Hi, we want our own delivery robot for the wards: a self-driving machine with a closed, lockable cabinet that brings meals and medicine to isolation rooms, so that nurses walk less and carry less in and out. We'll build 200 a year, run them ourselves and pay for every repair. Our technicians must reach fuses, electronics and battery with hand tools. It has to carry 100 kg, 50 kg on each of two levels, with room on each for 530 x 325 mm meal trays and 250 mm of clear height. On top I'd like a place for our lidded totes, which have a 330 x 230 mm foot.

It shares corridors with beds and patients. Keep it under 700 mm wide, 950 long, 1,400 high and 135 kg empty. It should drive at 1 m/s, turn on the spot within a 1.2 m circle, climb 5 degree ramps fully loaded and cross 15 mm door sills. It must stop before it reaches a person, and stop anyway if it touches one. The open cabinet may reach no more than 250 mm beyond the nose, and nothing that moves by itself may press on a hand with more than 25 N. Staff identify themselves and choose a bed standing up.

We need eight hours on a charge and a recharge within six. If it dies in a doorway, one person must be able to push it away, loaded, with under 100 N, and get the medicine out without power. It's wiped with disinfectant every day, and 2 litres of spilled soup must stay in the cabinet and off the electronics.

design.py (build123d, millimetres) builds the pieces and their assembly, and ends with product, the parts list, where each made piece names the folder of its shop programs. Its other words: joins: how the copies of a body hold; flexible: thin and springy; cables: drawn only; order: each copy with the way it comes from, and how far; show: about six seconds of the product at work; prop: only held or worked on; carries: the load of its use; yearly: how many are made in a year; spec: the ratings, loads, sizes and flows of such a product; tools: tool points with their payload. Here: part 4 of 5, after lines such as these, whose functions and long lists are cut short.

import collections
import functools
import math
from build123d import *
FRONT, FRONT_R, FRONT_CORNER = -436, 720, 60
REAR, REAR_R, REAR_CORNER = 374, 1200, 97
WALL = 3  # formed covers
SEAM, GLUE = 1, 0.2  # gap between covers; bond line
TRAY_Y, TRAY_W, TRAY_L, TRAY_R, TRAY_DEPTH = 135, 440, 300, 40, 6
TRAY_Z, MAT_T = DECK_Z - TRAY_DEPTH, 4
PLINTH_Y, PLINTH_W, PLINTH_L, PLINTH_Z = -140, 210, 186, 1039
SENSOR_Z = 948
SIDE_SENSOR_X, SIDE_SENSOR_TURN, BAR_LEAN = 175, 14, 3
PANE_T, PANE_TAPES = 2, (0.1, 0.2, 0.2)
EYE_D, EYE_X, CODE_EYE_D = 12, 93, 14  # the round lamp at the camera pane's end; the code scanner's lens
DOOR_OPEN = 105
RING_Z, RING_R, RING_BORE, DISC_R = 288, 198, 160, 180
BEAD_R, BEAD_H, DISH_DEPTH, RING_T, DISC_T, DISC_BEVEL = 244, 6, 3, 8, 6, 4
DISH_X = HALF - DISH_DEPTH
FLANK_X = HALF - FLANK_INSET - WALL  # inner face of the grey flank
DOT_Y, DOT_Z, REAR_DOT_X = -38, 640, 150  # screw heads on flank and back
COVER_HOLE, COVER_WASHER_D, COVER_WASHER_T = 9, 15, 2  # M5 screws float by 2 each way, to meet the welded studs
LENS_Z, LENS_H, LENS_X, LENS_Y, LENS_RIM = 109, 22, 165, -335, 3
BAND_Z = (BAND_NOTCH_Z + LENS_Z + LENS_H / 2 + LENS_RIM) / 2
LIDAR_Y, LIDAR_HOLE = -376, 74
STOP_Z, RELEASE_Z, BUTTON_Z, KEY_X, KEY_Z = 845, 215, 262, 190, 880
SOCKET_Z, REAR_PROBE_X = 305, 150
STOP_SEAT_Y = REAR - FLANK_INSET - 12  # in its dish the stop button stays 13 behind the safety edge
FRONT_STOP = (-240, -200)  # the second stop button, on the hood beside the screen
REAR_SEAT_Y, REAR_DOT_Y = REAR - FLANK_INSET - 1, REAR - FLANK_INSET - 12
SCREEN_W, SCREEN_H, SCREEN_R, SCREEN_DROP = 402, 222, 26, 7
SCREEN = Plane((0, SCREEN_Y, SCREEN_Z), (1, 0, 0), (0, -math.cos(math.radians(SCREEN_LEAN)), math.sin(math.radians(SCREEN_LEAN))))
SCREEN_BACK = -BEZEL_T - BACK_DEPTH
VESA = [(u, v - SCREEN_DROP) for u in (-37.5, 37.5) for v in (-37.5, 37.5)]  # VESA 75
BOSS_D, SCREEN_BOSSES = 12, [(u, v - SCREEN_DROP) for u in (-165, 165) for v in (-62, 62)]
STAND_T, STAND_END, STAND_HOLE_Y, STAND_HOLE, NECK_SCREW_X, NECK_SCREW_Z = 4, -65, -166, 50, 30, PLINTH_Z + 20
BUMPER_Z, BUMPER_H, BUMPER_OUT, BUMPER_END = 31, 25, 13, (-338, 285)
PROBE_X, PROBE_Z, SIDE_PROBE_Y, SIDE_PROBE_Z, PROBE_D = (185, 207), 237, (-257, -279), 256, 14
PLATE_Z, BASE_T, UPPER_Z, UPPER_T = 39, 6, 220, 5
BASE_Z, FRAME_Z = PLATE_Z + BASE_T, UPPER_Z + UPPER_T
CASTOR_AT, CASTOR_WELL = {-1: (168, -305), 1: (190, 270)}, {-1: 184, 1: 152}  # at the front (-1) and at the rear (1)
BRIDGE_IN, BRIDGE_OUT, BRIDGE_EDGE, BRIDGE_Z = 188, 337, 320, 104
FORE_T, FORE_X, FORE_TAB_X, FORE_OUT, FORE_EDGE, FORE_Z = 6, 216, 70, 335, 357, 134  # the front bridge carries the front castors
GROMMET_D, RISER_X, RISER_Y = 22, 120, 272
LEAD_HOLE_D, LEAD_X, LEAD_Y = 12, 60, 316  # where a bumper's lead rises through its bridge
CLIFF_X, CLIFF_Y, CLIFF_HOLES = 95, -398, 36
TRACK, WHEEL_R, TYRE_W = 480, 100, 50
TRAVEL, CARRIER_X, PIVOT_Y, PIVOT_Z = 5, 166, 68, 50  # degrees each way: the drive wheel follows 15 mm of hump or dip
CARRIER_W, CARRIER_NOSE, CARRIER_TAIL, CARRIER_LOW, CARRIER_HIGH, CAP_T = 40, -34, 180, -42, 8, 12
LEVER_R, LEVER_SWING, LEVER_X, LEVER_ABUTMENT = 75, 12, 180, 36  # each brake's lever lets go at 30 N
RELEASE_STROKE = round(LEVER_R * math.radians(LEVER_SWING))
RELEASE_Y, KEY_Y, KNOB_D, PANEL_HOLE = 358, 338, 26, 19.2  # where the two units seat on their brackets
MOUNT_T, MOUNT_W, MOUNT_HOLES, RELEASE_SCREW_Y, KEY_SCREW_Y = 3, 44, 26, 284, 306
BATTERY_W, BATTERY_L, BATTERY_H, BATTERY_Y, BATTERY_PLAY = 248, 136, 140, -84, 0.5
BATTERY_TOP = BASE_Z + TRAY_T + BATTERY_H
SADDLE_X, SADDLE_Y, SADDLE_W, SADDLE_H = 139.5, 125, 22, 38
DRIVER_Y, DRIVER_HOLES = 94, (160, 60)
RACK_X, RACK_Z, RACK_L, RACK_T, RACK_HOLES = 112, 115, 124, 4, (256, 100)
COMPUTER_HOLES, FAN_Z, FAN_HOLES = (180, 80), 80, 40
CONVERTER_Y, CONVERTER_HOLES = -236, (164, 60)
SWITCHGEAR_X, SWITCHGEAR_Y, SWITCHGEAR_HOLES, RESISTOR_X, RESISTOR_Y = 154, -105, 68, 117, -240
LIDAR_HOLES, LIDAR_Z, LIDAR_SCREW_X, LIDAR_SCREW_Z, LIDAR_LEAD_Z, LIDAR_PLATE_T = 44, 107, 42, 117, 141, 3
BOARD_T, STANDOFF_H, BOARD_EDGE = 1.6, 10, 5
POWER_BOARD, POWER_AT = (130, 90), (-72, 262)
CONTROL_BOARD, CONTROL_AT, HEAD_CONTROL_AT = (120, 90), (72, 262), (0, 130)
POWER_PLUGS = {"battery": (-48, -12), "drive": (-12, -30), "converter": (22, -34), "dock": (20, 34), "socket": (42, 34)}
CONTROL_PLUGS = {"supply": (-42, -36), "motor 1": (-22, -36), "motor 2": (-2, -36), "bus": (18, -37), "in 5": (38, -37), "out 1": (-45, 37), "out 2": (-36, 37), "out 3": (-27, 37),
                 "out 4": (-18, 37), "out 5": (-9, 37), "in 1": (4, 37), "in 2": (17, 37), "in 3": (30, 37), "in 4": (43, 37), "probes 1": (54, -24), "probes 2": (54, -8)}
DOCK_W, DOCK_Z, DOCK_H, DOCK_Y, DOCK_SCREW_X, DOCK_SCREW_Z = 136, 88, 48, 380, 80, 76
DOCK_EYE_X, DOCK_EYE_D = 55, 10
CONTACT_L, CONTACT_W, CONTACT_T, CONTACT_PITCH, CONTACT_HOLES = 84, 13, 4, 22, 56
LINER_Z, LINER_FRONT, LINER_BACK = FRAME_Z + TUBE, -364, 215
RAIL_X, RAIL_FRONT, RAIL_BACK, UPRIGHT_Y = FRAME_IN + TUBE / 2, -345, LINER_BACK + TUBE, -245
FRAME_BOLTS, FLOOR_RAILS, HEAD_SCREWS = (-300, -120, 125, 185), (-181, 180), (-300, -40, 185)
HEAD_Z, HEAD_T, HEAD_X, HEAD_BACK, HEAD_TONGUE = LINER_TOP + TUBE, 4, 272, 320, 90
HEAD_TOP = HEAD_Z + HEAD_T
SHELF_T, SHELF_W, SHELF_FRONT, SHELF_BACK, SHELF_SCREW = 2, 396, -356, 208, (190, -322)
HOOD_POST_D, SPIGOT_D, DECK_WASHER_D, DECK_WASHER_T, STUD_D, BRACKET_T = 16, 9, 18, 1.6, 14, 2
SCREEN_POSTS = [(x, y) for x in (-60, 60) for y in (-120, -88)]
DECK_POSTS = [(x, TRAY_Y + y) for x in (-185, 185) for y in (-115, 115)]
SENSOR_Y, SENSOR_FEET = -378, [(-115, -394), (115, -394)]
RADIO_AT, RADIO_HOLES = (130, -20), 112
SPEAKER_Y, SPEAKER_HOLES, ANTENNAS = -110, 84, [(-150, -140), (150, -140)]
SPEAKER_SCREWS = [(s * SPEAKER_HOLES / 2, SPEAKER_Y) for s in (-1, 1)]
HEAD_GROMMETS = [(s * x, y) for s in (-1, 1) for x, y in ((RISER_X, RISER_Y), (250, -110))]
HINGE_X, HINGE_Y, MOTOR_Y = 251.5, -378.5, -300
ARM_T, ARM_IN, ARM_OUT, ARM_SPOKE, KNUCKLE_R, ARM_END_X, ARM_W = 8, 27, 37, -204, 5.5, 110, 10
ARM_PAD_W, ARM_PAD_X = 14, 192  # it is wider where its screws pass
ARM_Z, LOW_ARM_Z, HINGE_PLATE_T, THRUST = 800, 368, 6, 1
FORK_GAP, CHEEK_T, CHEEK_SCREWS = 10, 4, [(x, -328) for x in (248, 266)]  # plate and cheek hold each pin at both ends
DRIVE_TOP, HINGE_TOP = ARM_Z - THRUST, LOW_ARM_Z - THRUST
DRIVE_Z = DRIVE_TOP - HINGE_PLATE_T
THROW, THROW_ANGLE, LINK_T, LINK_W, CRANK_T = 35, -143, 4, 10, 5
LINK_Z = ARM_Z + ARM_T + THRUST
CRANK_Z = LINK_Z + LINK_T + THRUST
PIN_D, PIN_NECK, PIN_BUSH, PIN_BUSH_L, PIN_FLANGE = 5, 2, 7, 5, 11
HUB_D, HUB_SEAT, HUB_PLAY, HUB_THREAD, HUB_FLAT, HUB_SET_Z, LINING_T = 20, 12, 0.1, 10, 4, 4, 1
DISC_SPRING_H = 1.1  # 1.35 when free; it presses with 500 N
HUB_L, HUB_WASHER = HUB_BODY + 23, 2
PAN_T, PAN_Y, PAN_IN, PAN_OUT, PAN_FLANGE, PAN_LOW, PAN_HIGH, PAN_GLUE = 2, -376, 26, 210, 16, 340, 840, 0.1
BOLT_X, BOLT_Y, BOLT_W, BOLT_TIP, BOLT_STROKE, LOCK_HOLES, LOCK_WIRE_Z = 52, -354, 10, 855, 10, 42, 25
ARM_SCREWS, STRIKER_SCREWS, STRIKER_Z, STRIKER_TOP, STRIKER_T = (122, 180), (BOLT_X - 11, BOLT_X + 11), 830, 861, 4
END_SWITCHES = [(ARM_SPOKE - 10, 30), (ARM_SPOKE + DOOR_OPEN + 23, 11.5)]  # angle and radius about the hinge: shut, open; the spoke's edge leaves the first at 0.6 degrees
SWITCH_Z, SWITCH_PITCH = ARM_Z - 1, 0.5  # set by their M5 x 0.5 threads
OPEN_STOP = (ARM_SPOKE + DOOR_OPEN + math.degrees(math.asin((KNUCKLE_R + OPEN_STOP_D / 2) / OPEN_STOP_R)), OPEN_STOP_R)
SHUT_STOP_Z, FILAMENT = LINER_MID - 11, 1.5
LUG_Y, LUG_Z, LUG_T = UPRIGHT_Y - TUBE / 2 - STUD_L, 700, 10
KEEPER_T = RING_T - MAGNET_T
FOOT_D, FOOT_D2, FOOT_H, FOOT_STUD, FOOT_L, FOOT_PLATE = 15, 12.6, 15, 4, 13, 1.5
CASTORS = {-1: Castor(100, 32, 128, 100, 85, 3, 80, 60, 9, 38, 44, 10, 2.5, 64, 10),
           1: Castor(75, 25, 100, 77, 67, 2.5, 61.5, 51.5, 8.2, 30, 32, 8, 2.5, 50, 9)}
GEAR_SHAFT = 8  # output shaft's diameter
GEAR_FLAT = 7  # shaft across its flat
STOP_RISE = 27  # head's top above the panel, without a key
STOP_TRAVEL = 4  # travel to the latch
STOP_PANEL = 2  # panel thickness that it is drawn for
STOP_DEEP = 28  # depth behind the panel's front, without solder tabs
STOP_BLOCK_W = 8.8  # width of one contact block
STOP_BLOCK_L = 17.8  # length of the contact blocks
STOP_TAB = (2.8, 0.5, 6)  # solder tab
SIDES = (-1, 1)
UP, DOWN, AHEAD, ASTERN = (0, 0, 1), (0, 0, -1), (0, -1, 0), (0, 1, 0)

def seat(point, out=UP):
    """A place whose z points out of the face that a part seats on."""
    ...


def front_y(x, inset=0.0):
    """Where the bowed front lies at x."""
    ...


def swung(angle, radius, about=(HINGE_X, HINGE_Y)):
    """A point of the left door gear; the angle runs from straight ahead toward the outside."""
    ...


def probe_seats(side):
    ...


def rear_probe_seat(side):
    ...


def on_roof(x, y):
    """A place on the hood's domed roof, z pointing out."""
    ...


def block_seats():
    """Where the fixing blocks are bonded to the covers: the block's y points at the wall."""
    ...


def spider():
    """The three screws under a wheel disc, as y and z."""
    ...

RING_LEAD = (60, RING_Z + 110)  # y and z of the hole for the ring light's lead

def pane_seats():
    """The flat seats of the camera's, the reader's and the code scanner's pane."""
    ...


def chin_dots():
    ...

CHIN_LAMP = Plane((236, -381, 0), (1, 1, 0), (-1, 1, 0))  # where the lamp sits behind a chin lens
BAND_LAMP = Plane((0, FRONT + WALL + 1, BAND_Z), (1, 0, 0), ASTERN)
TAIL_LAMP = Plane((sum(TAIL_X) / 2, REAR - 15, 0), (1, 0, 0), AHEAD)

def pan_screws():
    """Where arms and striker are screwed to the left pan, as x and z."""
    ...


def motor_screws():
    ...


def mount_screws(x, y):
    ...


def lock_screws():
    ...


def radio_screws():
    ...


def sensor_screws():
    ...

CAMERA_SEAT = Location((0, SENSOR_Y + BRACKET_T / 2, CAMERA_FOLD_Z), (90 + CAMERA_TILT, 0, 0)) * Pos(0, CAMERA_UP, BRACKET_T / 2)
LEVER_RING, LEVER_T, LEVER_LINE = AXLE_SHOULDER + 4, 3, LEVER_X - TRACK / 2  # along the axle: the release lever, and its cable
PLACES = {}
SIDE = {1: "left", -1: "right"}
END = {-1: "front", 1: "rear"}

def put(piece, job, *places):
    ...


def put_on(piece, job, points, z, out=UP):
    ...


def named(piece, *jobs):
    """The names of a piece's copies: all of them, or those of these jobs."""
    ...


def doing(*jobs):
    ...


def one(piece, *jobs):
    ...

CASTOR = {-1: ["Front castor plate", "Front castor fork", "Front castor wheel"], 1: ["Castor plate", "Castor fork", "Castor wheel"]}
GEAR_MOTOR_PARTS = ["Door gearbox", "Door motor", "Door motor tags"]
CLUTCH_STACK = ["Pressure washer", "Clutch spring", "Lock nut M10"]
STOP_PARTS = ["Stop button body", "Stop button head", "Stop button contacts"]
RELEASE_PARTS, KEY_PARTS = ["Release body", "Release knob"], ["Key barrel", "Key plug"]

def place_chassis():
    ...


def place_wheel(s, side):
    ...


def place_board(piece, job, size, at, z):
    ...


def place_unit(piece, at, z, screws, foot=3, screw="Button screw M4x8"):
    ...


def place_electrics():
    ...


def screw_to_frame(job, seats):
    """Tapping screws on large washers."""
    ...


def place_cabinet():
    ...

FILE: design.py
def place_door(s, side):
    mirrored = lambda point: (s * point[0], point[1])
    hinge, motor = (s * HINGE_X, HINGE_Y), (s * HINGE_X, MOTOR_Y)
    arm_pin, crank_pin = mirrored(swung(THROW_ANGLE, THROW)), mirrored(swung(THROW_ANGLE, THROW, (HINGE_X, MOTOR_Y)))
    for piece in ("door skin", "light guide", "door light", "door pan"):
        put(f"{side.title()} {piece}", f"{side} leaf")
    put("Clinch nut M4", f"{side} pan nuts", *[seat((s * x, PAN_Y - PAN_T, z), AHEAD) for x, z in pan_screws()])
    for z, plate in ((LOW_ARM_Z, HINGE_TOP), (ARM_Z, DRIVE_TOP)):
        put("Hinge arm", f"{side} arms", Location((*hinge, z + ARM_T / 2), (0, 180 * (s < 0), 0)))
        put("Hinge bush", f"{side} hinge bushes", seat((*hinge, z), DOWN))
        put("Hinge spacer", f"{side} spacers", Location((0, 0, plate + FORK_GAP / 2), (0, 180 * (s < 0), 0)))
        put("Hinge cheek", f"{side} cheeks", Location((0, 0, plate + FORK_GAP + CHEEK_T / 2), (0, 180 * (s < 0), 0)))
        put_on("Cap screw M5x20", f"{side} cheek screws", map(mirrored, CHEEK_SCREWS), plate + FORK_GAP + CHEEK_T)
        put("Hinge pin", f"{side} hinge pins", Pos(*hinge, plate - HINGE_PLATE_T))
        put_on("Spacer ring M4", f"{side} hinge rings", [hinge], plate - HINGE_PLATE_T, DOWN)
        put_on("Lock nut M4", f"{side} hinge nuts", [hinge], plate - HINGE_PLATE_T - PIN_NECK, DOWN)
        put("Cap screw M5x6", f"{side} open stops", Pos(*mirrored(swung(*OPEN_STOP)), plate))
        put("Button screw M4x20", f"{side} arm screws", *[seat((s * x, PAN_Y + ARM_PAD_W, z + ARM_T / 2), ASTERN) for x in ARM_SCREWS])
    put("Striker", f"{side} leaf", Pos(s * BOLT_X, PAN_Y, STRIKER_Z))
    put("Button screw M4x10", f"{side} striker screws", *[seat((s * x, PAN_Y + STRIKER_T, STRIKER_Z), ASTERN) for x in STRIKER_SCREWS])
    for part in ("Door stop", "Door stop stud"):
        put(part, f"{side} shut stop", seat((s * BOLT_X, PAN_Y + FOOT_H, SHUT_STOP_Z), ASTERN))
    put("Nut M4", f"{side} setting nut", seat((s * BOLT_X, SHELF_FRONT - SHELF_T / 2, SHUT_STOP_Z), AHEAD))
    put("Lock nut M4", f"{side} stop nut", seat((s * BOLT_X, SHELF_FRONT + SHELF_T / 2, SHUT_STOP_Z), ASTERN))
    for part in GEAR_MOTOR_PARTS:
        put(part, f"{side} gear motor", Location((*motor, DRIVE_Z), (0, 0, -90)))
    put("Door motor shaft", f"{side} crank", Location((*motor, DRIVE_Z), (0, 0, -90)))
    put_on("Button screw M4x10", f"{side} motor screws", map(mirrored, motor_screws()), DRIVE_TOP)
    put_on("End switch", f"{side} switches", [mirrored(swung(*place)) for place in END_SWITCHES], SWITCH_Z)
    put_on("Thin nut M5", f"{side} switch nuts", [mirrored(swung(*place)) for place in END_SWITCHES], DRIVE_Z, DOWN)
    put("Clutch hub", f"{side} crank", Location((*motor, ARM_Z), (0, 0, -90)))
    put("Set screw M4x6", f"{side} crank", seat((motor[0], MOTOR_Y - (GEAR_FLAT - GEAR_SHAFT / 2) - 6, ARM_Z + HUB_SET_Z), AHEAD))
    put("Clutch lining", f"{side} crank", *[Pos(*motor, z) for z in (CRANK_Z - LINING_T, CRANK_Z + CRANK_T)])
    put("Crank", f"{side} crank", Location((*motor, CRANK_Z), (0, 0, 90 + s * (THROW_ANGLE + 180))))
    for piece, z in zip(CLUTCH_STACK, (0, HUB_WASHER, HUB_WASHER + DISC_SPRING_H)):
        put(piece, f"{side} crank", Location((*motor, CRANK_Z + CRANK_T + LINING_T + z), (0, 0, -90)))
    put("Door link", f"{side} link", Pos(*arm_pin, LINK_Z))
    put("Pin bush", f"{side} link", seat((*arm_pin, LINK_Z), DOWN), Pos(*crank_pin, LINK_Z + LINK_T))
    put("Link pin", f"{side} arm pin", Pos(*arm_pin, LINK_Z - THRUST))
    put("Link pin", f"{side} crank", seat((*crank_pin, CRANK_Z), DOWN))
    put("Thin nut M4", f"{side} crank", Pos(*crank_pin, CRANK_Z + CRANK_T))
    for part in ("Door lock", "Door bolt"):
        put(part, f"{side} lock", Pos(s * BOLT_X, BOLT_Y, HEAD_TOP))

def place_head():
    put("Head plate", "head", Pos(0, 0, HEAD_Z))
    screw_to_frame("head", [seat((s * RAIL_X, y, HEAD_TOP)) for s in SIDES for y in HEAD_SCREWS])
    put_on("Screen post", "hood posts", SCREEN_POSTS, HEAD_TOP)
    put_on("Deck post", "hood posts", DECK_POSTS, HEAD_TOP)
    put_on("Button screw M6x16", "hood post screws", SCREEN_POSTS + DECK_POSTS, HEAD_Z, DOWN)
    put_on("Large washer M6", "deck washers", DECK_POSTS, TRAY_Z)
    put_on("Button screw M6x12", "deck screws", DECK_POSTS, TRAY_Z + DECK_WASHER_T)
    put_on("Button screw M6x16", "bracket screws", SCREEN_POSTS, PLINTH_Z + STAND_T)
    put_on("Grommet", "head grommets", HEAD_GROMMETS, HEAD_TOP)
    put_on("Antenna", "antennas", ANTENNAS, HEAD_TOP)
    put_on("Button screw M4x8", "lock screws", lock_screws(), HEAD_TOP + 3)
    place_unit("Speaker", (0, SPEAKER_Y), PLINTH_Z + STAND_T, SPEAKER_SCREWS)
    place_unit("Radio hub", RADIO_AT, HEAD_TOP, radio_screws())
    place_unit("Key bracket", (KEY_X, 0), 0, mount_screws(KEY_X, KEY_SCREW_Y), HEAD_TOP + MOUNT_T)
    for part in KEY_PARTS:
        put(part, "key", seat((KEY_X, KEY_Y, KEY_Z), ASTERN))
    put("Panel nut", "key nut", seat((KEY_X, KEY_Y + MOUNT_T, KEY_Z), ASTERN))
    place_board("Control board", "head board", CONTROL_BOARD, HEAD_CONTROL_AT, HEAD_TOP)
    put("Sensor bracket", "sensor bracket")
    put_on("Button screw M4x6", "sensor bracket screws", SENSOR_FEET, HEAD_TOP + BRACKET_T)
    put("Depth camera", "sensors", CAMERA_SEAT)
    put("Button screw M3x6", "sensor screws", *[CAMERA_SEAT * seat((s * 30, 0, -BRACKET_T), DOWN) for s in SIDES])
    for piece, x in (("Card reader", -SIDE_SENSOR_X), ("Code scanner", SIDE_SENSOR_X)):
        put(piece, "sensors", seat((x, SENSOR_Y, SENSOR_Z), AHEAD))
    put("Button screw M3x6", "sensor screws", *[seat((x, SENSOR_Y + BRACKET_T, z), ASTERN) for x, z in sensor_screws()])
    on_back = lambda points, w: [SCREEN.location * seat((u, v, w), DOWN) for u, v in points]
    for piece in ("Screen bezel", "Display", "Screen back"):
        put(piece, "screen", SCREEN.location)
    bosses = [SCREEN.location * Pos(u, v, SCREEN_BACK + WALL) for u, v in SCREEN_BOSSES]
    put("Screen boss", "screen", *bosses)
    put("Insert M3", "screen", *on_back(SCREEN_BOSSES, SCREEN_BACK + WALL))
    put("Button screw M3x8", "screen screws", *on_back(SCREEN_BOSSES, SCREEN_BACK))
    put("Button screw M4x12", "display screws", *on_back(VESA, SCREEN_BACK - STAND_T))
    put("Screen bracket", "screen")
    put("Neck cover", "neck")
    put("Button screw M4x8", "neck screws", *[seat((s * NECK_SCREW_X, STAND_END + STAND_T / 2 + WALL, NECK_SCREW_Z), ASTERN) for s in SIDES])


def place_covers():
    for piece in ("Hood", "Sensor bar", "Chin", "Rear cover"):
        put(piece, piece)
    put("Deck mat", "deck", Pos(0, TRAY_Y, TRAY_Z))
    put("Tote", "deck", Pos(0, TRAY_Y, TRAY_Z + MAT_T))
    for piece, plane, tape in zip(("Camera pane", "Reader pane", "Code pane"), pane_seats(), PANE_TAPES):
        put(piece, "panes", plane.offset(tape).location)
    camera, _, code = (plane.offset(tape).location for plane, tape in zip(pane_seats(), PANE_TAPES))
    put("Status lamp", "eyes", camera * Pos(EYE_X, 0, PANE_T))
    put("Code lens", "eyes", code)
    put("Chin strip", "strips")
    put("Blue lamp", "band", BAND_LAMP.offset(GLUE).location)
    put("Chin plug", "chin plugs", *[place * Pos(0, 0, 0.1) for place in chin_dots()])
    put("Tail strip", "strips")
    for job, seats in block_seats().items():
        put("Fixing block", f"{SIDE[job[1]]} {job[0]} blocks" if isinstance(job, tuple) else f"{job} blocks", *seats)
    for part in STOP_PARTS:
        put(part, "stop button", seat((0, STOP_SEAT_Y, STOP_Z), ASTERN))
    put("Stop button nut", "stop button", seat((0, STOP_SEAT_Y + STOP_PANEL - WALL, STOP_Z), ASTERN))
    for part in STOP_PARTS:
        put(part, "front stop", on_roof(*FRONT_STOP))
    put("Stop button nut", "front stop", on_roof(*FRONT_STOP) * Pos(0, 0, STOP_PANEL - WALL - 0.05))  # clears the roof's slight bow
    for piece, z in (("Power button", BUTTON_Z), ("Charge socket", SOCKET_Z)):
        put(piece, "panel units", seat((0, REAR_SEAT_Y, z), ASTERN))
        put("Panel nut", "panel nuts", seat((0, REAR_SEAT_Y - WALL, z), AHEAD))
    for piece, job, lift in (("Large washer M5", "rear washers", 0), ("Button screw M5x12", "rear screws", COVER_WASHER_T)):
        put(piece, job, *[seat((s * REAR_DOT_X, REAR_DOT_Y + lift, DOT_Z), ASTERN) for s in SIDES])
    for s, side in SIDE.items():
        out, flip = (s, 0, 0), Rot(0, 180 * (s < 0), 0)
        put(f"{side.title()} cover", side)
        put("Flank panel", side, Plane.YZ.offset(s * (FLANK_X + WALL / 2) - WALL / 2).location)
        put("Sill hook", side, Pos(0, 0, FRAME_Z + 9) * flip)
        put("Probe", f"{side} probes", *probe_seats(s))
        put("Rear probe", "rear probes", rear_probe_seat(s))
        put("Cover lug", side, Pos(0, 0, LUG_Z) * flip)
        put("Button screw M5x16", f"{side} lug screw", seat((s * RAIL_X, LUG_Y - LUG_T, LUG_Z), AHEAD))
        for piece, job, lift in (("Magnet keeper", "keepers", 0), ("Button screw M5x16", "cover screws", KEEPER_T), ("Ring magnet", "magnets", KEEPER_T)):
            put(piece, f"{side} {job}", *[seat((s * (DISH_X + lift), y, z), out) for y, z in spider()])
        for piece, job, lift in (("Large washer M5", "flank washer", 0), ("Button screw M5x12", "flank screw", COVER_WASHER_T)):
            put(piece, f"{side} {job}", seat((s * (FLANK_X + WALL + lift), DOT_Y, DOT_Z), out))
        put("Light ring", side, seat((s * DISH_X, 0, RING_Z), out))
        put("Ring LED strip", side, seat((s * (DISH_X + 0.5), 0, RING_Z), out))
        put("Wheel disc", side, seat((s * (DISH_X + RING_T), 0, RING_Z), out))
        put("Chin lens", side, Pos(0, 0, LENS_Z) * flip)
        put("Blue lamp", side, Pos(0, 0, LENS_Z) * flip * CHIN_LAMP.offset(GLUE).location)
        put("Tail lens", side, Pos(0, 0, LENS_Z) * flip)
        put("White lamp", side, Pos(0, 0, LENS_Z) * flip * TAIL_LAMP.offset(GLUE).location)


def place_all():
    place_chassis()
    place_electrics()
    place_cabinet()
    place_head()
    place_covers()
    for s, side in SIDE.items():
        place_wheel(s, side)
        place_door(s, side)


place_all()


# ======== Order of assembly

def step(names, way=UP, travel=40):
    return {"put": [names] if isinstance(names, str) else names, "from": [round(v, 4) for v in way], "travel": travel}


def drive_in(job, travel=22):
    """Screws, nuts and the like go in along their own axis."""
    ways = {}
    for piece, places in PLACES.items():
        for k, (does, place) in enumerate(places, 1):
            if does == job:
                ways.setdefault(tuple(round(v, 4) for v in Plane(place).z_dir), []).append(f"{piece}-{k}")
    return [step(names, way, travel) for way, names in ways.items()]


def slip_under(piece, job, aside, rise=0):
    """Nuts that are brought in from the side, under their bolts."""
    ways = {}
    for name, place in zip(named(piece, job), [place for does, place in PLACES[piece] if does == job]):
        ways.setdefault(aside(place.position.X), []).append(name)
    return [{"put": names, "path": [[0, 0, -14], [x, 0, 0], *[[0, 0, -rise]] * bool(rise)]} for x, names in ways.items()]


def group(name, first, steps, way=UP, travel=200):
    """Built aside on its first piece, then fitted as one."""
    return [{"group": name, "steps": [{"put": [first] if isinstance(first, str) else first}, *steps]}, step("@" + name, way, travel)]


def fit_unit(piece, travel=80):
    return [step(one(piece), UP, travel), *drive_in(f"{piece} screws")]


def fit_board(piece, job):
    return [*drive_in(f"{job} standoffs"), step(one(piece, job)), *drive_in(f"{job} screws")]


def bond_blocks(job):
    places = [place for does, place in PLACES["Fixing block"] if does == job]
    return [step(name, -Plane(place).y_dir, 15) for name, place in zip(named("Fixing block", job), places)]


def fit_castor(e, s):
    job, middle = f"{END[e]} {SIDE[s]} castor", s * CASTOR_AT[e][0]
    return [step(doing(job), DOWN, 130), *drive_in(f"{job} bolts", 30), *slip_under("Lock nut M8", f"{job} nuts", lambda x: math.copysign(24, x - middle), 130)]


def base_order():
    steps = [{"put": named("Base plate")}, *drive_in("cover studs"), step(named("Cliff sensor")), *drive_in("cliff screws"), step(named("Droop buffer"))]
    steps += group("front castors", one("Front bridge"), [*drive_in("front grommet"), step(doing("short posts")), *drive_in("short post screws"), *fit_castor(-1, 1), *fit_castor(-1, -1)], UP, 110)
    steps += [*drive_in("front bridge screws"), step(one("Rear bridge"), UP, 60), *drive_in("rear bridge screws"), *drive_in("rear grommet")]
    for s, side in SIDE.items():
        inboard = (-s, 0, 0)
        rocker = [*drive_in(f"{side} pivot bushes"), step(doing(f"{side} castor arm")), *drive_in(f"{side} tail screws", 35), *fit_castor(1, s)]
        steps += group(f"{side} wheel unit", one("Pivot post", f"{side} pivot post"), [
            step(doing(f"{side} pivot pin"), (s, 0, 0), 80), *group(f"{side} rocker", one("Carrier", f"{side} carrier"), rocker, inboard, 100),
            step(doing(f"{side} pivot shim"), inboard, 15), step(doing(f"{side} circlip"), inboard, 15),
            step(doing(f"{side} stator", f"{side} rotor", f"{side} lever"), UP, 240), step(doing(f"{side} cap"), inboard, 60), *drive_in(f"{side} cap screws", 35)], UP, 150)
        steps += drive_in(f"{side} pivot screws")
    steps += [step(doing("long posts")), *drive_in("long post screws"), step(one("Battery tray")), *drive_in("tray screws")]
    steps += [*fit_unit("Motor driver"), *group("rack", one("Board rack"), [step(one("Fan"), (1, 0, 0)), *drive_in("fan screws")]), *drive_in("Board rack screws")]
    steps += [s for piece in ("Computer", "Converter", "Contactor", "Safety relay", "Precharge resistor", "Braking resistor") for s in fit_unit(piece)]
    steps += [*group("scanner", one("Scanner plate"), [step(doing("scanner"), UP, 110), *drive_in("scanner screws")]), *drive_in("scanner plate screws")]
    steps += [*fit_board("Power board", "power board"), *fit_board("Control board", "base board")]
    dock = [*drive_in("contacts"), *drive_in("contact screws"), *drive_in("contact sleeves", 14), *drive_in("contact nuts", 10), *drive_in("dock receivers")]
    steps += [*group("dock", one("Dock block"), dock, ASTERN, 60), *drive_in("dock sleeves"), *drive_in("dock screws")]
    steps += group("upper", one("Upper plate"), [*drive_in("lane saddles"), *drive_in("hook screws"), *drive_in("upper grommets")], UP, 60)
    steps += [*drive_in("upper post screws"), *drive_in("upper pivot screws")]
    return steps + [*group("release", one("Release bracket"), [*drive_in("release", 50), {"put": doing("release nut"), "path": [[0, -42, 0], [0, 0, -40]]}], ASTERN, 60), *drive_in("Release bracket screws")]


def cabinet_order():
    frame = [step(doing("floor rails"), (-1, 0, 0)), step(one("Foot rail", "right"), (-1, 0, 0)), step(named("Upright")), step(named("Strut") + named("Hinge post")),
             step(named("Waist rail"), UP, 260), step(doing("back rail"), ASTERN), step(named("Top rail")), step(doing("roof rails")), *drive_in("rear studs")]
    for s, side in SIDE.items():
        frame += [step([n for p in ("Flank stud", "Hinge plate", "Drive plate") for n in named(p, side)], (s, 0, 0)), *drive_in(f"{side} backing studs"), *drive_in(f"{side} lug stud")]
    steps = [*group("frame", one("Foot rail", "left"), frame, UP, 40), *drive_in("rail washers", 30), *drive_in("frame bolts", 45)]
    for piece, job in (("Large washer M6", "frame washers"), ("Flange nut M6", "frame nuts")):
        steps += slip_under(piece, job, lambda x: math.copysign(120, x))
    # The liner and the tray are welded, dressed, leak tested and passivated on the bench, and go in whole.
    walls = [st for s, side in SIDE.items() for st in group(f"{side} wall", one("Liner wall", side), [step(one("Shelf rail", side), (-s, 0, 0))], (s, 0, 0), 40)]
    steps += group("liner", one("Liner tub"), [*walls, step(one("Liner roof")), step(doing("floor nuts"), ASTERN, 15)], AHEAD, 680)
    fixings = [st for sheet in ("back", "left wall", "right wall") for part in ("washers", "screws") for st in drive_in(f"{sheet} {part}")]
    steps += [{"put": named("Liner shim"), "path": [[0, 0, 30]]}, *fixings, *drive_in("riser saddles")]
    tray = {"group": "tray", "steps": [{"put": named("Floor tray")}, step(one("Tray back"), ASTERN), step(one("Tray lip"), UP, 50), step(one("Tray seal"))]}
    through_doorway = lambda names, rise: {"put": names, "path": [[0, 0, rise], [0, -660, 0]]}
    steps += [through_doorway(named("Battery"), 240), {"group": "strap", "steps": [{"put": named("Battery strap")}, step(named("Foam pad"), DOWN)]}, through_doorway(["@strap"], 100),
              through_doorway(doing("strap screws"), 60), tray, through_doorway(["@tray"], 45),
              {"put": doing("floor screws"), "path": [[0, -22, 0], [0, 0, 30], [0, -660, 0]]}]  # over the tray's lip
    return steps + [through_doorway(named("Shelf"), 25), *drive_in("shelf screws"), *drive_in("shelf nuts"), step(named("Door gasket"), AHEAD)]


def door_order(side):
    crank, title = f"{side} crank", side.title()
    linings, bushes = named("Clutch lining", crank), named("Pin bush", f"{side} link")
    steps = [*group(f"{side} stop", doing(f"{side} shut stop"), [step(doing(f"{side} setting nut"), ASTERN, 15)], AHEAD, 20), *drive_in(f"{side} stop nut", 12)]
    steps += [step([*doing(f"{side} gear motor"), one("Door motor shaft", crank)], DOWN), *drive_in(f"{side} motor screws"), step(doing(f"{side} switches"), DOWN, 15),
              *drive_in(f"{side} switch nuts", 25), step(one("Clutch hub", crank)), step(one("Set screw M4x6", crank), AHEAD, 12), step(linings[0])]
    steps += group(f"{side} door", one(f"{title} door pan"), [
        *drive_in(f"{side} pan nuts"), step(one(f"{title} door skin"), AHEAD), step(one(f"{title} light guide"), AHEAD), step(one(f"{title} door light"), ASTERN, 70),
        step(doing(f"{side} arms"), ASTERN), *drive_in(f"{side} arm screws"), step(doing(f"{side} hinge bushes"), DOWN, 12), step(one("Striker", f"{side} leaf"), ASTERN),
        *drive_in(f"{side} striker screws")], AHEAD, 120)
    steps += [*drive_in(f"{side} open stops"), step(doing(f"{side} spacers"), UP, 20), step(doing(f"{side} cheeks"), UP, 20), *drive_in(f"{side} hinge pins", 32),
              *drive_in(f"{side} hinge rings", 12), *drive_in(f"{side} hinge nuts", 12), *drive_in(f"{side} cheek screws")]
    steps += group(f"{side} linkage", one("Door link", f"{side} link"), [
        step(bushes[0], DOWN, 10), step(bushes[1], UP, 10), step(one("Crank", crank)), step(one("Link pin", crank), DOWN, 20), step(one("Thin nut M4", crank), UP, 10)], UP, 30)
    return steps + [*drive_in(f"{side} arm pin"), step(linings[1], UP, 20), *[step(one(piece, crank), UP, 20) for piece in CLUTCH_STACK]]


def head_order():
    steps = [*group("head", one("Head plate"), [step(doing("hood posts")), *drive_in("hood post screws"), *drive_in("head grommets")], UP, 40),
             *drive_in("head washers"), *drive_in("head screws")]
    steps += [*group("sensors", one("Sensor bracket"), [*drive_in("sensors"), *drive_in("sensor screws")], UP, 70), *drive_in("sensor bracket screws")]
    steps += [*[step(doing(f"{side} lock"), UP, 70) for side in SIDE.values()], *drive_in("lock screws")]
    steps += [*group("key", one("Key bracket"), [step(doing("key"), AHEAD, 60), *drive_in("key nut")], ASTERN, 60), *drive_in("Key bracket screws")]
    return steps + [*fit_unit("Radio hub"), *drive_in("antennas"), *fit_board("Control board", "head board")]


def cover_order():
    back = group("back", one("Rear cover"), [
        step([one(p) for p in STOP_PARTS[:2]], ASTERN, 30), step(one("Stop button nut"), AHEAD, 20), step(one(STOP_PARTS[2]), AHEAD, 20), *drive_in("panel units", 40), *drive_in("panel nuts", 35),
        step(named("Tail lens"), ASTERN), step(one("Tail strip"), ASTERN), step(named("White lamp"), AHEAD), *drive_in("rear probes"), *bond_blocks("rear blocks")], ASTERN, 130)
    back += [*drive_in("rear washers"), *drive_in("rear screws")]
    steps = []
    for s, side in SIDE.items():
        out = (s, 0, 0)
        steps += [*group(f"{side} flank", one("Flank panel", side), bond_blocks(f"{side} flank blocks"), out, 50), *drive_in(f"{side} flank washer"), *drive_in(f"{side} flank screw")]
        steps += group(f"{side} side", one(f"{side.title()} cover"), [
            *drive_in(f"{side} probes"), step(one("Sill hook", side), ASTERN), step(one("Cover lug", side), (-s, 0, 0)), *bond_blocks(f"{side} cover blocks"),
            step(named("Light ring", side), out), step(named("Ring LED strip", side), out)], out, 320)
        steps += [*drive_in(f"{side} keepers"), *drive_in(f"{side} cover screws")]
        steps.append({"put": doing(f"{side} lug screw"), "path": [[0, -22, 0], [0, 0, 160], [s * 120, 0, 0]]})
        steps += [*drive_in(f"{side} magnets"), step(one("Wheel disc", side), out, 30)]  # the disc is bonded to the magnets where they sit on the welded studs
    out = Plane(on_roof(*FRONT_STOP)).z_dir
    hood = group("hood", one("Hood"), [
        step([one(p, "front stop") for p in STOP_PARTS[:2]], out, 30), step(one("Stop button nut", "front stop"), -out, 20), step(one(STOP_PARTS[2], "front stop"), -out, 20)], UP, 220)
    steps += [*hood, *drive_in("deck washers"), *drive_in("deck screws"), step(one("Deck mat")), *back]
    lenses = [st for s, side in SIDE.items() for st in (step(one("Chin lens", side), AHEAD, 90), step(one("Blue lamp", side), (-s * 0.7071, 0.7071, 0), 20))]
    steps += group("chin", one("Chin"), [*lenses, step(one("Chin strip"), AHEAD), *drive_in("band"), *drive_in("chin plugs"), *bond_blocks("chin blocks")], AHEAD, 220)
    steps += [step(one("Front bumper"), AHEAD, 130), step(one("Rear bumper"), ASTERN, 130)]
    steps += group("bar", one("Sensor bar"), [*drive_in("panes"), *drive_in("eyes")], AHEAD, 190)
    behind = -SCREEN.z_dir
    screen = [step(one("Display"), behind), step(named("Screen boss"), behind), step(named("Insert M3"), behind), step(one("Screen back"), behind), *drive_in("screen screws"),
              step(one("Screen bracket"), behind), *drive_in("display screws")]
    steps += [*group("screen", one("Screen bezel"), screen, UP, 40), *drive_in("bracket screws"), {"put": named("Speaker"), "path": [[0, 0, 32], [0, 100, 0]]}, *drive_in("Speaker screws")]
    return steps + [step(one("Neck cover"), SCREEN.y_dir, 200), *drive_in("neck screws"), step(one("Tote"))]


# ======== Joins

# Machine screws without a lock nut are set with medium thread locker; those that bear on a plastic cover are tightened to 0.5 N m only.
def joins():
    pairs = []

    def join(how, host, *guests):
        pairs.extend([guest, host, how] for names in guests for guest in ([names] if isinstance(names, str) else names))

    join("glue", one("Chin"), named("Chin lens"), one("Chin strip"), doing("chin blocks"))
    join("press", one("Chin"), doing("chin plugs"))  # ribbed
    join("glue", one("Rear cover"), named("Tail lens"), one("Tail strip"), doing("rear blocks", "rear probes"))
    join("glue", one("Chin strip"), doing("band"))
    join("glue", one("Dock block"), doing("dock receivers"))
    join("glue", one("Camera pane"), one("Status lamp"))
    join("glue", one("Code pane"), one("Code lens"))
    join("glue", one("Hood"), one("Sensor bar"), one("Deck mat"))  # adhesive tape
    join("glue", one("Sensor bar"), doing("panes"))  # adhesive tape
    join("glue", one("Screen bezel"), named("Screen boss"))
    join("glue", one("Battery strap"), named("Foam pad"))
    join("glue", one("Base plate"), named("Droop buffer"))
    join("glue", one("Upper plate"), doing("lane saddles"))
    join("glue", one("Cross rail", "back rail"), doing("riser saddles"))
    join("rests", one("Deck mat"), one("Tote"))
    join("press", one("Upper plate"), doing("upper grommets"))  # cable bushes snap in behind barbs that aren't drawn
    join("press", one("Head plate"), doing("head grommets"))
    join("press", one("Liner tub"), doing("floor nuts"))  # the sheet flows into an undercut that isn't drawn
    join("clamp", one("Base plate"), one("Front bumper"), one("Rear bumper"))  # a steel clip in the rubber grips the plate's rim
    join("glue", one("Hood"), one("Stop button body", "front stop"))  # bedded in sealant, which fills the roof's slight bow, and held by its nut
    join("weld", one("Cross rail", "back rail"), named("Rear stud"))  # the frame is TIG welded
    join("weld", one("Liner tub"), one("Liner roof"))
    join("weld", one("Floor tray"), one("Tray back"), one("Tray lip"))  # tight all along
    join("glue", one("Floor tray"), one("Tray seal"))  # silicone adhesive
    for fork, peg in zip(named("Fixing block"), named("Cover stud")):
        join("snap", peg, fork)
    for end in END.values():
        join("press", one(f"{end.title()} bridge"), doing(f"{end} grommet"))
    for boss, insert in zip(named("Screen boss"), named("Insert M3")):
        join("press", boss, insert)  # knurled, and melted in
    for side in SIDE.values():
        title, uprights, studs = side.title(), named("Upright", side), named("Flank stud", side)
        join("weld", one("Foot rail", side), doing("floor rails"), uprights, one("Strut", side), one("Hinge post", side), studs[1:3])
        join("weld", one("Top rail", side), doing("roof rails"), uprights)
        join("weld", one("Waist rail", side), uprights, one("Strut", side), studs[3])
        join("weld", one("Strut", side), studs[0])
        join("weld", uprights[0], one("Hinge plate", side), one("Drive plate", side), doing(f"{side} lug stud"))
        join("weld", one("Hinge post", side), one("Hinge plate", side))
        join("weld", uprights[1], doing("back rail", f"{side} backing studs"))
        join("weld", one("Liner wall", side), one("Shelf rail", side))  # spots
        join("weld", one("Liner wall", side), one("Liner tub"), one("Liner roof"))  # TIG welded in a jig with chill bars
        join("glue", one("Liner wall", side), one("Door gasket", side))  # silicone adhesive
        join("press", one("Carrier", f"{side} carrier"), doing(f"{side} pivot bushes"))  # bushes are sold oversize and drawn as fitted
        join("glue", one("Pivot post", f"{side} pivot post"), doing(f"{side} pivot pin"))  # retaining compound
        join("snap", one("Pivot pin", f"{side} pivot pin"), doing(f"{side} circlip"))
        join("glue", one(f"{title} door skin"), one(f"{title} door pan"), one(f"{title} light guide"))
        join("glue", one(f"{title} light guide"), one(f"{title} door light"))
        join("press", one(f"{title} door pan"), doing(f"{side} pan nuts"))
        for arm, bush in zip(doing(f"{side} arms"), doing(f"{side} hinge bushes")):
            join("press", arm, bush)  # its flange lies captive under the arm
        join("press", one("Door link", f"{side} link"), named("Pin bush", f"{side} link"))
        join("glue", one(f"{title} cover"), doing(f"{side} probes", f"{side} cover blocks"), one("Sill hook", side), one("Cover lug", side))
        join("glue", one("Flank panel", side), doing(f"{side} flank blocks"))
        join("glue", one("Light ring", side), one(f"{title} cover"), one("Ring LED strip", side))  # adhesive tape
        join("glue", one("Wheel disc", side), doing(f"{side} magnets"))
        for keeper, magnet in zip(doing(f"{side} keepers"), doing(f"{side} magnets")):
            join("magnet", keeper, magnet)  # the disc lifts off with a sucker, and bares the cover's screws
        join("glue", one("Chin lens", side), one("Blue lamp", side))
        join("glue", one("Tail lens", side), one("White lamp", side))
    return pairs


# ======== What moves

def motion():
    bodies, joints, loops, stops, couples, bends, drives, wheels = {"chassis": named("Base plate")}, [], [], [], [], [], [], []

    def moves(name, kind, on, names, at, axis, **more):
        bodies[name] = names
        joints.append({"name": name, "type": kind, "on": on, "moves": name, "at": list(at), "axis": list(axis), **more})

    for s, side in SIDE.items():
        carrier, wheel, door, crank, link, bolt = (f"{side} {n}" for n in ("suspension", "wheel", "door", "crank", "link", "bolt"))
        rocker = doing(*[f"{side} {n}" for n in ("carrier", "pivot bushes", "cap", "cap screws", "stator", "castor arm", "tail screws")], f"rear {side} castor bolts", f"rear {side} castor nuts")
        moves(carrier, "hinge", "chassis", rocker + named("Castor plate", f"rear {side} castor"), (s * CARRIER_X, PIVOT_Y, PIVOT_Z), (1, 0, 0), range=[-TRAVEL, TRAVEL], holds_by="load")  # the floor sets it
        stops += [{"joint": carrier, "at": -j * TRAVEL, "between": [one("Carrier", f"{side} carrier"), pad]} for j, pad in zip(SIDES, doing(f"{side} buffers"))]
        moves(f"{side} brake lever", "hinge", carrier, doing(f"{side} lever"), (s * (TRACK / 2 + LEVER_RING), 0, WHEEL_R), (-1, 0, 0), range=[0, LEVER_SWING])
        couples.append({"follows": f"{side} brake lever", "drive": "brake release", "ratio": LEVER_SWING / RELEASE_STROKE, "cable": True})
        moves(wheel, "hinge", carrier, doing(f"{side} rotor"), (s * TRACK / 2, 0, WHEEL_R), (1, 0, 0))
        wheels.append([wheel, one("Hub tyre", f"{side} rotor")])
        drives.append({"joint": wheel, "by": [one("Hub stator", f"{side} stator"), one("Hub magnets", f"{side} rotor")], "rated": 15, "peak": 30, "speed": 690, "brake": True})
        for e, end in END.items():
            castor, size, (x, y), (_, fork, tread) = f"{end} {side} castor", CASTORS[e], CASTOR_AT[e], CASTOR[e]
            moves(castor, "hinge", carrier if e > 0 else "chassis", named(fork, castor), (s * x, y, size.h), UP)
            moves(f"{castor} wheel", "hinge", castor, named(tread, castor), (s * x, y + size.trail, size.d / 2), (1, 0, 0))
            wheels.append([f"{castor} wheel", one(tread, castor)])
        pin, turn = swung(THROW_ANGLE, THROW), (0, 0, s)
        moves(bolt, "slide", "chassis", named("Door bolt", f"{side} lock"), (s * BOLT_X, BOLT_Y, HEAD_TOP), UP, range=[0, BOLT_STROKE])
        drives.append({"joint": bolt, "by": doing(f"{side} lock"), "rated": 10, "peak": 20, "speed": 100})  # the solenoid lifts it, and its own spring drops it
        moves(crank, "hinge", "chassis", doing(crank), (s * HINGE_X, MOTOR_Y, CRANK_Z), turn, range=[0, DOOR_OPEN], after={bolt: BOLT_STROKE})
        drives.append({"joint": crank, "by": [one("Door gearbox", f"{side} gear motor"), one("Door motor shaft", crank)], "rated": 2.5, "peak": 2.5, "speed": 60})
        moves(door, "hinge", "chassis", doing(*[f"{side} {n}" for n in ("leaf", "pan nuts", "arms", "hinge bushes", "arm screws", "striker screws", "arm pin")]),
              (s * HINGE_X, HINGE_Y, ARM_Z), turn, range=[0, DOOR_OPEN], after={bolt: BOLT_STROKE})
        pan = one(f"{side.title()} door pan")
        stops += [{"joint": door, "at": 0, "between": [pan, one("Door stop", f"{side} shut stop")]},
                  {"joint": door, "at": DOOR_OPEN, "between": [doing(f"{side} arms")[1], doing(f"{side} open stops")[1]]}]
        bends.append([one("Door gasket", side), pan])
        moves(link, "hinge", crank, doing(link), (s * pin[0], pin[1] + MOTOR_Y - HINGE_Y, LINK_Z), turn)
        loops.append({"between": [link, door], "at": [s * pin[0], pin[1], LINK_Z], "axis": list(UP)})
    moves("stop button", "slide", "chassis", named("Stop button head", "stop button"), (0, STOP_SEAT_Y + STOP_RISE, STOP_Z), AHEAD, range=[0, STOP_TRAVEL], holds_by=[one(p) for p in STOP_PARTS[:2]])
    roof = on_roof(*FRONT_STOP)
    moves("front stop", "slide", "chassis", named("Stop button head", "front stop"), (roof * Pos(0, 0, STOP_RISE)).position, -Plane(roof).z_dir, range=[0, STOP_TRAVEL],
          holds_by=[one(p, "front stop") for p in STOP_PARTS[:2]])
    # Pulled, the knob frees both brakes without power; a twist locks it there.
    moves("brake release", "slide", "chassis", named("Release knob"), (0, RELEASE_Y, RELEASE_Z), ASTERN, range=[0, RELEASE_STROKE], holds_by=doing("release"))
    # A quarter turn of the key winds in two wires that lift both bolts; they go slack when the solenoids lift them.
    moves("key release", "hinge", "chassis", named("Key plug"), (KEY_X, KEY_Y, KEY_Z), AHEAD, range=[0, 90], holds_by=doing("key"))
    return {"bodies": bodies, "joints": joints, "loops": loops, "stops": stops, "couples": couples, "bends": bends, "drives": drives, "rolls": {"along": list(AHEAD), "wheels": wheels}}


# ======== Cables

BLACK_LEAD, RED_LEAD, GREY_LEAD, YELLOW_LEAD = "black rubber", "red rubber", "grey rubber", "yellow rubber"
FORE, AFT, SIDE_LANE = -160, 178, LINER_Z + 18  # where cables rise, ahead of the battery and behind the computer; the height beside the liner
INNER, OUTER = SADDLE_X - 5.5, SADDLE_X + 2.5  # two columns in the saddles, which keep the cables clear of the battery's way out


def cable(d, finish, *points, starts_on=None, bend=3.3):
    """A cable through these corners, each bent to so many diameters; its first so many points may ride on a moving body."""
    points = [Vector(p) for p in points]
    ways = [(b - a).normalized() for a, b in zip(points, points[1:])]
    body, count = starts_on or ("chassis", 0)
    stations = [(0, points[0], ways[0])]
    for k, (before, after) in enumerate(zip(ways, ways[1:]), 1):
        lead = bend * d * math.tan(math.radians(before.get_angle(after)) / 2)
        stations += [(k, points[k] - before * lead, before), (k, points[k] + after * lead, after)]
    stations.append((len(ways), points[-1], ways[-1]))
    return {"d": d, "finish": finish, "through": [[body if k < count else "chassis", [round(v, 2) for v in p], [round(v, 3) for v in w]] for k, p, w in stations]}


def plug(board, name, height):
    """The last two points of a cable that comes down onto a board's plug from this height."""
    plugs, at, z = {"power": (POWER_PLUGS, POWER_AT, BRIDGE_Z), "base": (CONTROL_PLUGS, CONTROL_AT, BRIDGE_Z), "head": (CONTROL_PLUGS, HEAD_CONTROL_AT, HEAD_TOP)}[board]
    x, y = at[0] + plugs[name][0], at[1] + plugs[name][1]
    return (x, y, height), (x, y, z + STANDOFF_H + BOARD_T)


def lane(x, height):
    return (x, FORE, height), (x, AFT, height)


def from_converter(x, height):
    return (x, CONVERTER_Y + 54, FORE_Z + 13), (x, FORE, FORE_Z + 13), (x, FORE, height)


def to_computer(socket, height, y=AFT + 4):
    x, z = (-63, -37, -11, 15, 41, 63)[socket], RACK_Z + 20
    return (x, y, height), (x, y, z), (x, DRIVER_Y + 66, z)


def to_relay(row, terminal, height):
    """Down onto the safety controller's front (-1) or rear (1) row of terminals."""
    x, y = -SWITCHGEAR_X - 15 + 5 * terminal, SWITCHGEAR_Y + 18 * row
    return (x, y, height), (x, y, BASE_Z + 80)


def from_aft(x, height):
    return (x, AFT, height), (x, 0, height)


def past_converter(x, height=FORE_Z + 8):
    return (x, CONVERTER_Y - 56, height), (x, FORE, height)


def riser(x, y, low, high):
    return (x, RISER_Y + y, low), (x, RISER_Y + y, high)


def power_cables():
    socket_y, socket_z, stud_y, stud_z, driver_z, top = BATTERY_Y + 55, BATTERY_TOP + 5, SWITCHGEAR_Y + 6, BASE_Z + 61, BASE_Z + 16, UPPER_Z - 12
    tips = [(s * CONTACT_HOLES / 2, DOCK_Y + CONTACT_T - 16, DOCK_Z + s * CONTACT_PITCH / 2) for s in SIDES]
    to_driver = lambda x, height: ((x, AFT, height), (x, AFT, driver_z), (x, DRIVER_Y + 56, driver_z))
    to_stud = lambda j, height: ((SWITCHGEAR_X + 11 * j, stud_y, height), (SWITCHGEAR_X + 11 * j, stud_y, stud_z))
    from_panel = lambda x, z, aside, y, height: ((x, REAR_SEAT_Y - 32, z), (x, y, z), (aside, y, z), (aside, y, height))
    tag_y, tag_z, flank = RESISTOR_Y + 26, FORE_Z + 8, -BATTERY_W / 2 - 5
    runs = [cable(8, RED_LEAD, (-97, socket_y, socket_z), (-97, 150, socket_z), *plug("power", "battery", socket_z)),
            cable(3, GREY_LEAD, *from_panel(0, BUTTON_Z, -36, 322, socket_z), (-85, 200, socket_z), (-85, socket_y, socket_z)),
            cable(3, GREY_LEAD, (-106, socket_y, socket_z), (-106, AFT, socket_z), *plug("base", "bus", socket_z)),
            cable(7, RED_LEAD, *plug("power", "drive", top)[::-1], *from_aft(INNER, top), *to_stud(-1, top)),
            cable(7, RED_LEAD, *to_stud(1, top)[::-1], *from_aft(OUTER, top)[::-1], (100, AFT, driver_z + 50), (100, AFT, driver_z), *to_driver(50, 0)[1:]),
            cable(7, BLACK_LEAD, *plug("power", "drive", 172)[::-1], *to_driver(28, 172)),
            *[cable(2.5, RED_LEAD, (RESISTOR_X + 4 * j, tag_y, tag_z), (RESISTOR_X + 4 * j, FORE - 25, tag_z), (SWITCHGEAR_X + 11 * j, FORE, tag_z), *to_stud(j, tag_z)) for j in SIDES],
            cable(4, RED_LEAD, (-RESISTOR_X, tag_y, tag_z), (-RESISTOR_X, FORE - 25, tag_z), (flank, FORE, tag_z), (flank, 20, tag_z), (-56, 20, tag_z), (-56, 20, driver_z), (-56, DRIVER_Y - 56, driver_z)),
            cable(6, RED_LEAD, *from_converter(-50, 192), *lane(-INNER, 192), *plug("power", "converter", 192)),
            cable(5, RED_LEAD, *from_panel(0, SOCKET_Z, -64, 312, 180), *plug("power", "socket", 180)),
            cable(2.5, GREY_LEAD, *from_panel(6, SOCKET_Z, 40, 312, 170), *plug("base", "in 3", 170)),
            cable(5, GREY_LEAD, *from_converter(-32, 192), *lane(-OUTER, 192), *to_computer(0, 192)),
            cable(5, GREY_LEAD, *from_converter(30, 191), *lane(OUTER, 191), *plug("base", "supply", 191)),
            cable(5, YELLOW_LEAD, *to_relay(1, 6, 184)[::-1], *from_aft(-OUTER, 184)[::-1], *riser(-RISER_X - 4, 0, 184, 985), (-RISER_X - 4, 130, 985), *plug("head", "supply", 985)),
            cable(5, GREY_LEAD, *from_converter(48, 184), *lane(OUTER, 184), *riser(RISER_X, -5, 184, 960), (RISER_X, 60, 960),
                  (RISER_X, 44, HEAD_TOP + 14), (RISER_X, RADIO_AT[1] + 36, HEAD_TOP + 14))]
    for (x, y, z), finish, height in zip(tips, (BLACK_LEAD, RED_LEAD), (150, 160)):
        runs.append(cable(3.5, finish, (x, y, z), (x, y - 16, z), (x, y - 16, height), *plug("power", "dock", height)))
    for s, side in SIDE.items():
        end = CARRIER_X - CARRIER_W / 2
        runs.append(cable(7, BLACK_LEAD, (s * (end + 6), 0, WHEEL_R), (s * (end - 20), 0, WHEEL_R), (s * 76, 6, driver_z), (s * 38, 6, driver_z), (s * 38, DRIVER_Y - 56, driver_z),
                          starts_on=(f"{side} suspension", 2)))
    return runs


def safety_cables():
    edge_z, driver_z, stop_y, stop_z = (BUMPER_Z + PLATE_Z) / 2, BASE_Z + 16, STOP_SEAT_Y - STOP_DEEP, STOP_Z - STOP_BLOCK_L / 2 + 3
    coil, over = (SWITCHGEAR_X, SWITCHGEAR_Y - 14), FORE_Z + 16
    return [cable(4.5, YELLOW_LEAD, (STOP_BLOCK_W / 2, stop_y - STOP_TAB[2], stop_z), (STOP_BLOCK_W / 2, 300, stop_z), (STOP_BLOCK_W / 2, 300, 780), *riser(4 - RISER_X, 4, 700, 201),
                  *from_aft(-OUTER, 213), *to_relay(1, 0, 213)),
            cable(4, YELLOW_LEAD, (LEAD_X, REAR + 2.5, edge_z), (LEAD_X, LEAD_Y, edge_z), (LEAD_X, LEAD_Y, 214), *from_aft(-INNER, 214), *to_relay(1, 1, 214)),
            cable(4, YELLOW_LEAD, (-54, DRIVER_Y + 56, driver_z), (-54, AFT - 6, driver_z), (-INNER, AFT, driver_z), *from_aft(-OUTER, 207), *to_relay(1, 2, 207)),
            cable(4, YELLOW_LEAD, *plug("base", "in 4", 176)[::-1], *from_aft(-INNER, 208), *to_relay(1, 3, 208)),
            cable(3, YELLOW_LEAD, *plug("base", "out 5", 164)[::-1], *from_aft(-INNER, 203), *to_relay(1, 4, 203)),
            cable(3, YELLOW_LEAD, (0, RELEASE_Y - 38, RELEASE_Z - 9.5), (0, RELEASE_Y - 38, 183), *from_aft(-INNER, 183), *to_relay(1, 5, 183)),
            cable(4, YELLOW_LEAD, *from_converter(-58, 0)[:2], (-SWITCHGEAR_X - 15, FORE, FORE_Z + 13), *to_relay(-1, 0, FORE_Z + 13)),
            cable(4, YELLOW_LEAD, (LEAD_X, FRONT + 11, edge_z), (LEAD_X, -LEAD_Y, edge_z), (LEAD_X, -LEAD_Y, over), *past_converter(-92, over + 4), (-SWITCHGEAR_X - 5, FORE, over + 4), *to_relay(-1, 2, over + 4)),
            cable(4, YELLOW_LEAD, (5, LIDAR_Y + 31, LIDAR_LEAD_Z), (5, -LEAD_Y, LIDAR_LEAD_Z), *past_converter(-98, over + 9), (-SWITCHGEAR_X + 5, FORE, over + 9), *to_relay(-1, 4, over + 9)),
            cable(3.5, YELLOW_LEAD, (*coil, BASE_Z + 52), (*coil, 168), (coil[0], FORE - 6, 168), (-SWITCHGEAR_X + 15, FORE - 6, 168), *to_relay(-1, 6, 168)),
            # from the front stop button to the one at the back
            cable(4, YELLOW_LEAD, *[(on_roof(*FRONT_STOP) * Pos(STOP_BLOCK_W / 2, STOP_BLOCK_L / 2 - 3, -STOP_DEEP - depth)).position for depth in (STOP_TAB[2], 39)],
                  (-228, 270, 955), (-130, 335, 955), (-130, 335, 865), (-STOP_BLOCK_W / 2, 300, 2 * STOP_Z - stop_z), (-STOP_BLOCK_W / 2, stop_y - STOP_TAB[2], 2 * STOP_Z - stop_z))]


def release_cables(s, side):
    """Two Bowden cables: from a brake's lever to the knob, and from the key release to a lock."""
    x, z, lock_z = s * LEVER_X, WHEEL_R + LEVER_R, HEAD_TOP + LOCK_WIRE_Z
    brake = cable(4.5, BLACK_LEAD, (x, LEVER_ABUTMENT + 4, z), (x, 185, z), (s * 2.3, 240, RELEASE_Z - 6), (s * 2.3, RELEASE_Y - 50, RELEASE_Z), starts_on=(f"{side} suspension", 1), bend=12)
    brake["through"] = [[f"{side} brake lever", [x, 4, z], list(ASTERN)], *brake["through"], ["brake release", [s * 2.3, RELEASE_Y - 36, RELEASE_Z], list(ASTERN)]]
    y, high = KEY_Y - 8 + 3 * s, 995 - 3 * s
    return [brake, cable(4, BLACK_LEAD, (KEY_X - 15, y, KEY_Z), (KEY_X - 60, y, KEY_Z), (KEY_X - 60, y, high), (s * 100, -20, high), (s * 100, -160, high), (s * BOLT_X, -280, lock_z),
                         (s * BOLT_X, BOLT_Y + 20, lock_z), bend=10)]

def data_cables():
    socket_z, hub_y, eye_y = HEAD_TOP + 14, RADIO_AT[1] - 36, FRONT + 22
    to_hub = lambda x, y=-95: ((x, y, socket_z), (x, hub_y, socket_z))
    display = lambda u: [SCREEN.from_local_coords((u, -SCREEN_DROP, SCREEN_BACK + depth)) for depth in (WALL, -18)]
    drop = lambda u, z: (u, display(u)[1].Y, z)
    return [cable(5, GREY_LEAD, (-5, LIDAR_Y + 31, LIDAR_LEAD_Z), (-5, -LEAD_Y, LIDAR_LEAD_Z), *past_converter(-92), (-92, FORE, 200), *lane(-OUTER, 200), *to_computer(2, 200)),
            cable(2, BLACK_LEAD, (EYE_X, eye_y, SENSOR_Z), (EYE_X, eye_y + 20, SENSOR_Z), (EYE_X, eye_y + 20, 978), (EYE_X, 130, 978), *plug("head", "out 5", 978)),
            cable(2, BLACK_LEAD, BAND_LAMP.from_local_coords((20, 0, 3)), (120, front_y(120, 10), BAND_Z), *[CHIN_LAMP.from_local_coords((u, 0, w)) + Vector(0, 0, LENS_Z) for u, w in ((-12, 14), (-12, 5))]),
            cable(4.5, GREY_LEAD, (-30, DRIVER_Y + 56, BASE_Z + 16), (-30, AFT, BASE_Z + 16), *to_computer(1, BRIDGE_Z, AFT)),
            cable(4, GREY_LEAD, *plug("base", "bus", 168)[::-1], *to_computer(5, 168)),
            cable(4, GREY_LEAD, *plug("base", "bus", 182)[::-1], *riser(4 - RISER_X, -4, 182, 975), (-60, 130, 975), *plug("head", "bus", 975)),
            cable(4.5, GREY_LEAD, *to_computer(4, 176)[::-1], *riser(RISER_X + 5, 2, 176, 952), (RISER_X + 20, 60, 952), (RISER_X + 20, 44, socket_z), (RISER_X + 20, RADIO_AT[1] + 36, socket_z)),
            cable(6, BLACK_LEAD, *display(5), drop(5, 1000), (5, 200, 1000), *riser(RISER_X - 4, 2, 1000, 183), *to_computer(3, 183, AFT + 8)),
            cable(4, BLACK_LEAD, *display(-5), drop(-5, 975), (80, -150, 975), (96, -125, socket_z), (96, hub_y, socket_z)),
            cable(4, BLACK_LEAD, CAMERA_SEAT.position, (CAMERA_SEAT * Pos(0, 0, -20)).position, (0, -270, SENSOR_Z), *to_hub(106, -200)),
            cable(3.5, BLACK_LEAD, (-SIDE_SENSOR_X, SENSOR_Y, SENSOR_Z), (-SIDE_SENSOR_X, -300, SENSOR_Z), (116, -290, socket_z + 10), *to_hub(116, -200)),
            cable(3.5, BLACK_LEAD, (SIDE_SENSOR_X, SENSOR_Y, SENSOR_Z), (SIDE_SENSOR_X, -300, SENSOR_Z), *to_hub(168, -200)),
            cable(3, BLACK_LEAD, (15, SPEAKER_Y - 35, PLINTH_Z + 24), (15, STAND_HOLE_Y, PLINTH_Z + 24), (15, STAND_HOLE_Y, socket_z), *to_hub(88, STAND_HOLE_Y)),
            *[cable(2.8, BLACK_LEAD, (x, y + 7, HEAD_TOP + 6), (x, -74, HEAD_TOP + 6), (end, -74, socket_z), (end, hub_y, socket_z)) for (x, y), end in zip(ANTENNAS, (122, 128))],
            cable(3, GREY_LEAD, (RACK_X + 8, DRIVER_Y + 12, FAN_Z + 25), (RACK_X + 8, DRIVER_Y + 12, 160), *plug("base", "out 4", 160))]


def side_cables(s, side):
    """Probes and lamps of one side."""
    flip = lambda *points: [(s * x, y, z) for x, y, z in points]
    backs = lambda k, shift, *depths: [(probe_seats(s)[k] * Pos(0, shift, -depth)).position for depth in depths]
    well, beside, lamp_x, lamp_z = RISER_X + 60, RAIL_X + 26, SADDLE_X + 8, UPPER_Z - 5
    lamp = [tuple(CHIN_LAMP.from_local_coords((0, 0, depth)) + Vector(0, 0, LENS_Z)) for depth in (5, 17)]
    n, tail, rear = 1 + (s > 0), TAIL_LAMP.origin, [(rear_probe_seat(s) * Pos(0, 0, -depth)).position for depth in (18, 32)]
    reach = (RING_BORE - 2.5) / math.hypot(RING_LEAD[0], RING_LEAD[1] - RING_Z)
    strip = (DISH_X + 5, RING_LEAD[0] * reach, RING_Z + (RING_LEAD[1] - RING_Z) * reach)
    return [cable(2.5, GREY_LEAD, *backs(0, 3, 18, 36), *backs(1, 3, 36, 18)),
            cable(2.5, GREY_LEAD, *backs(1, -3, 18, 44), *flip((beside - 2, -360, PROBE_Z - 3), (beside - 2, -320, SIDE_PROBE_Z - 3)), *backs(3, -3, 40, 18)),
            cable(2.5, GREY_LEAD, *backs(3, 3, 18, 36), *backs(2, 3, 36, 18)),
            cable(2.5, GREY_LEAD, *backs(2, -3, 18, 40), *flip((beside, -200, SIDE_LANE), (beside, RISER_Y, SIDE_LANE), *riser(well + 3, 0, SIDE_LANE, 165)), *plug("base", f"probes {n}", 165)),
            cable(2.5, GREY_LEAD, *rear, (rear[1].X, rear[1].Y, 172), *plug("base", f"probes {n}", 172)),
            cable(2, GREY_LEAD, *flip((DOCK_EYE_X, DOCK_Y - 14, DOCK_Z), (DOCK_EYE_X, DOCK_Y - 28, DOCK_Z), (36, DOCK_Y - 28, DOCK_Z), (36, DOCK_Y - 28, 152)), *plug("base", f"probes {n}", 152)),
            cable(2.5, GREY_LEAD, *flip((CLIFF_X, CLIFF_Y, BASE_Z + 20), (CLIFF_X, CLIFF_Y, FORE_Z + 5), *past_converter(101, FORE_Z + 5), (101, FORE, 199), *lane(INNER, 199)), *plug("base", f"in {n}", 199)),
            cable(2.8, BLACK_LEAD, *flip(strip, (strip[0], *RING_LEAD), (beside + 6, *RING_LEAD), (beside + 6, RISER_Y, SIDE_LANE + 8), *riser(well - 3, 0, SIDE_LANE + 8, 155)), *plug("base", "out 3", 155)),
            cable(2.8, BLACK_LEAD, *flip(*lamp, (*lamp[1][:2], FORE_Z + 6), (lamp[1][0], FORE - 15, FORE_Z + 6), (lamp_x, FORE, lamp_z), (lamp_x, 240, lamp_z), (100, 270, 146)), *plug("base", "out 1", 146)),
            cable(2.8, BLACK_LEAD, *flip((tail.X, tail.Y - 5, LENS_Z), (tail.X, tail.Y - 22, LENS_Z), (tail.X, tail.Y - 22, 140)), *plug("base", "out 2", 140))]
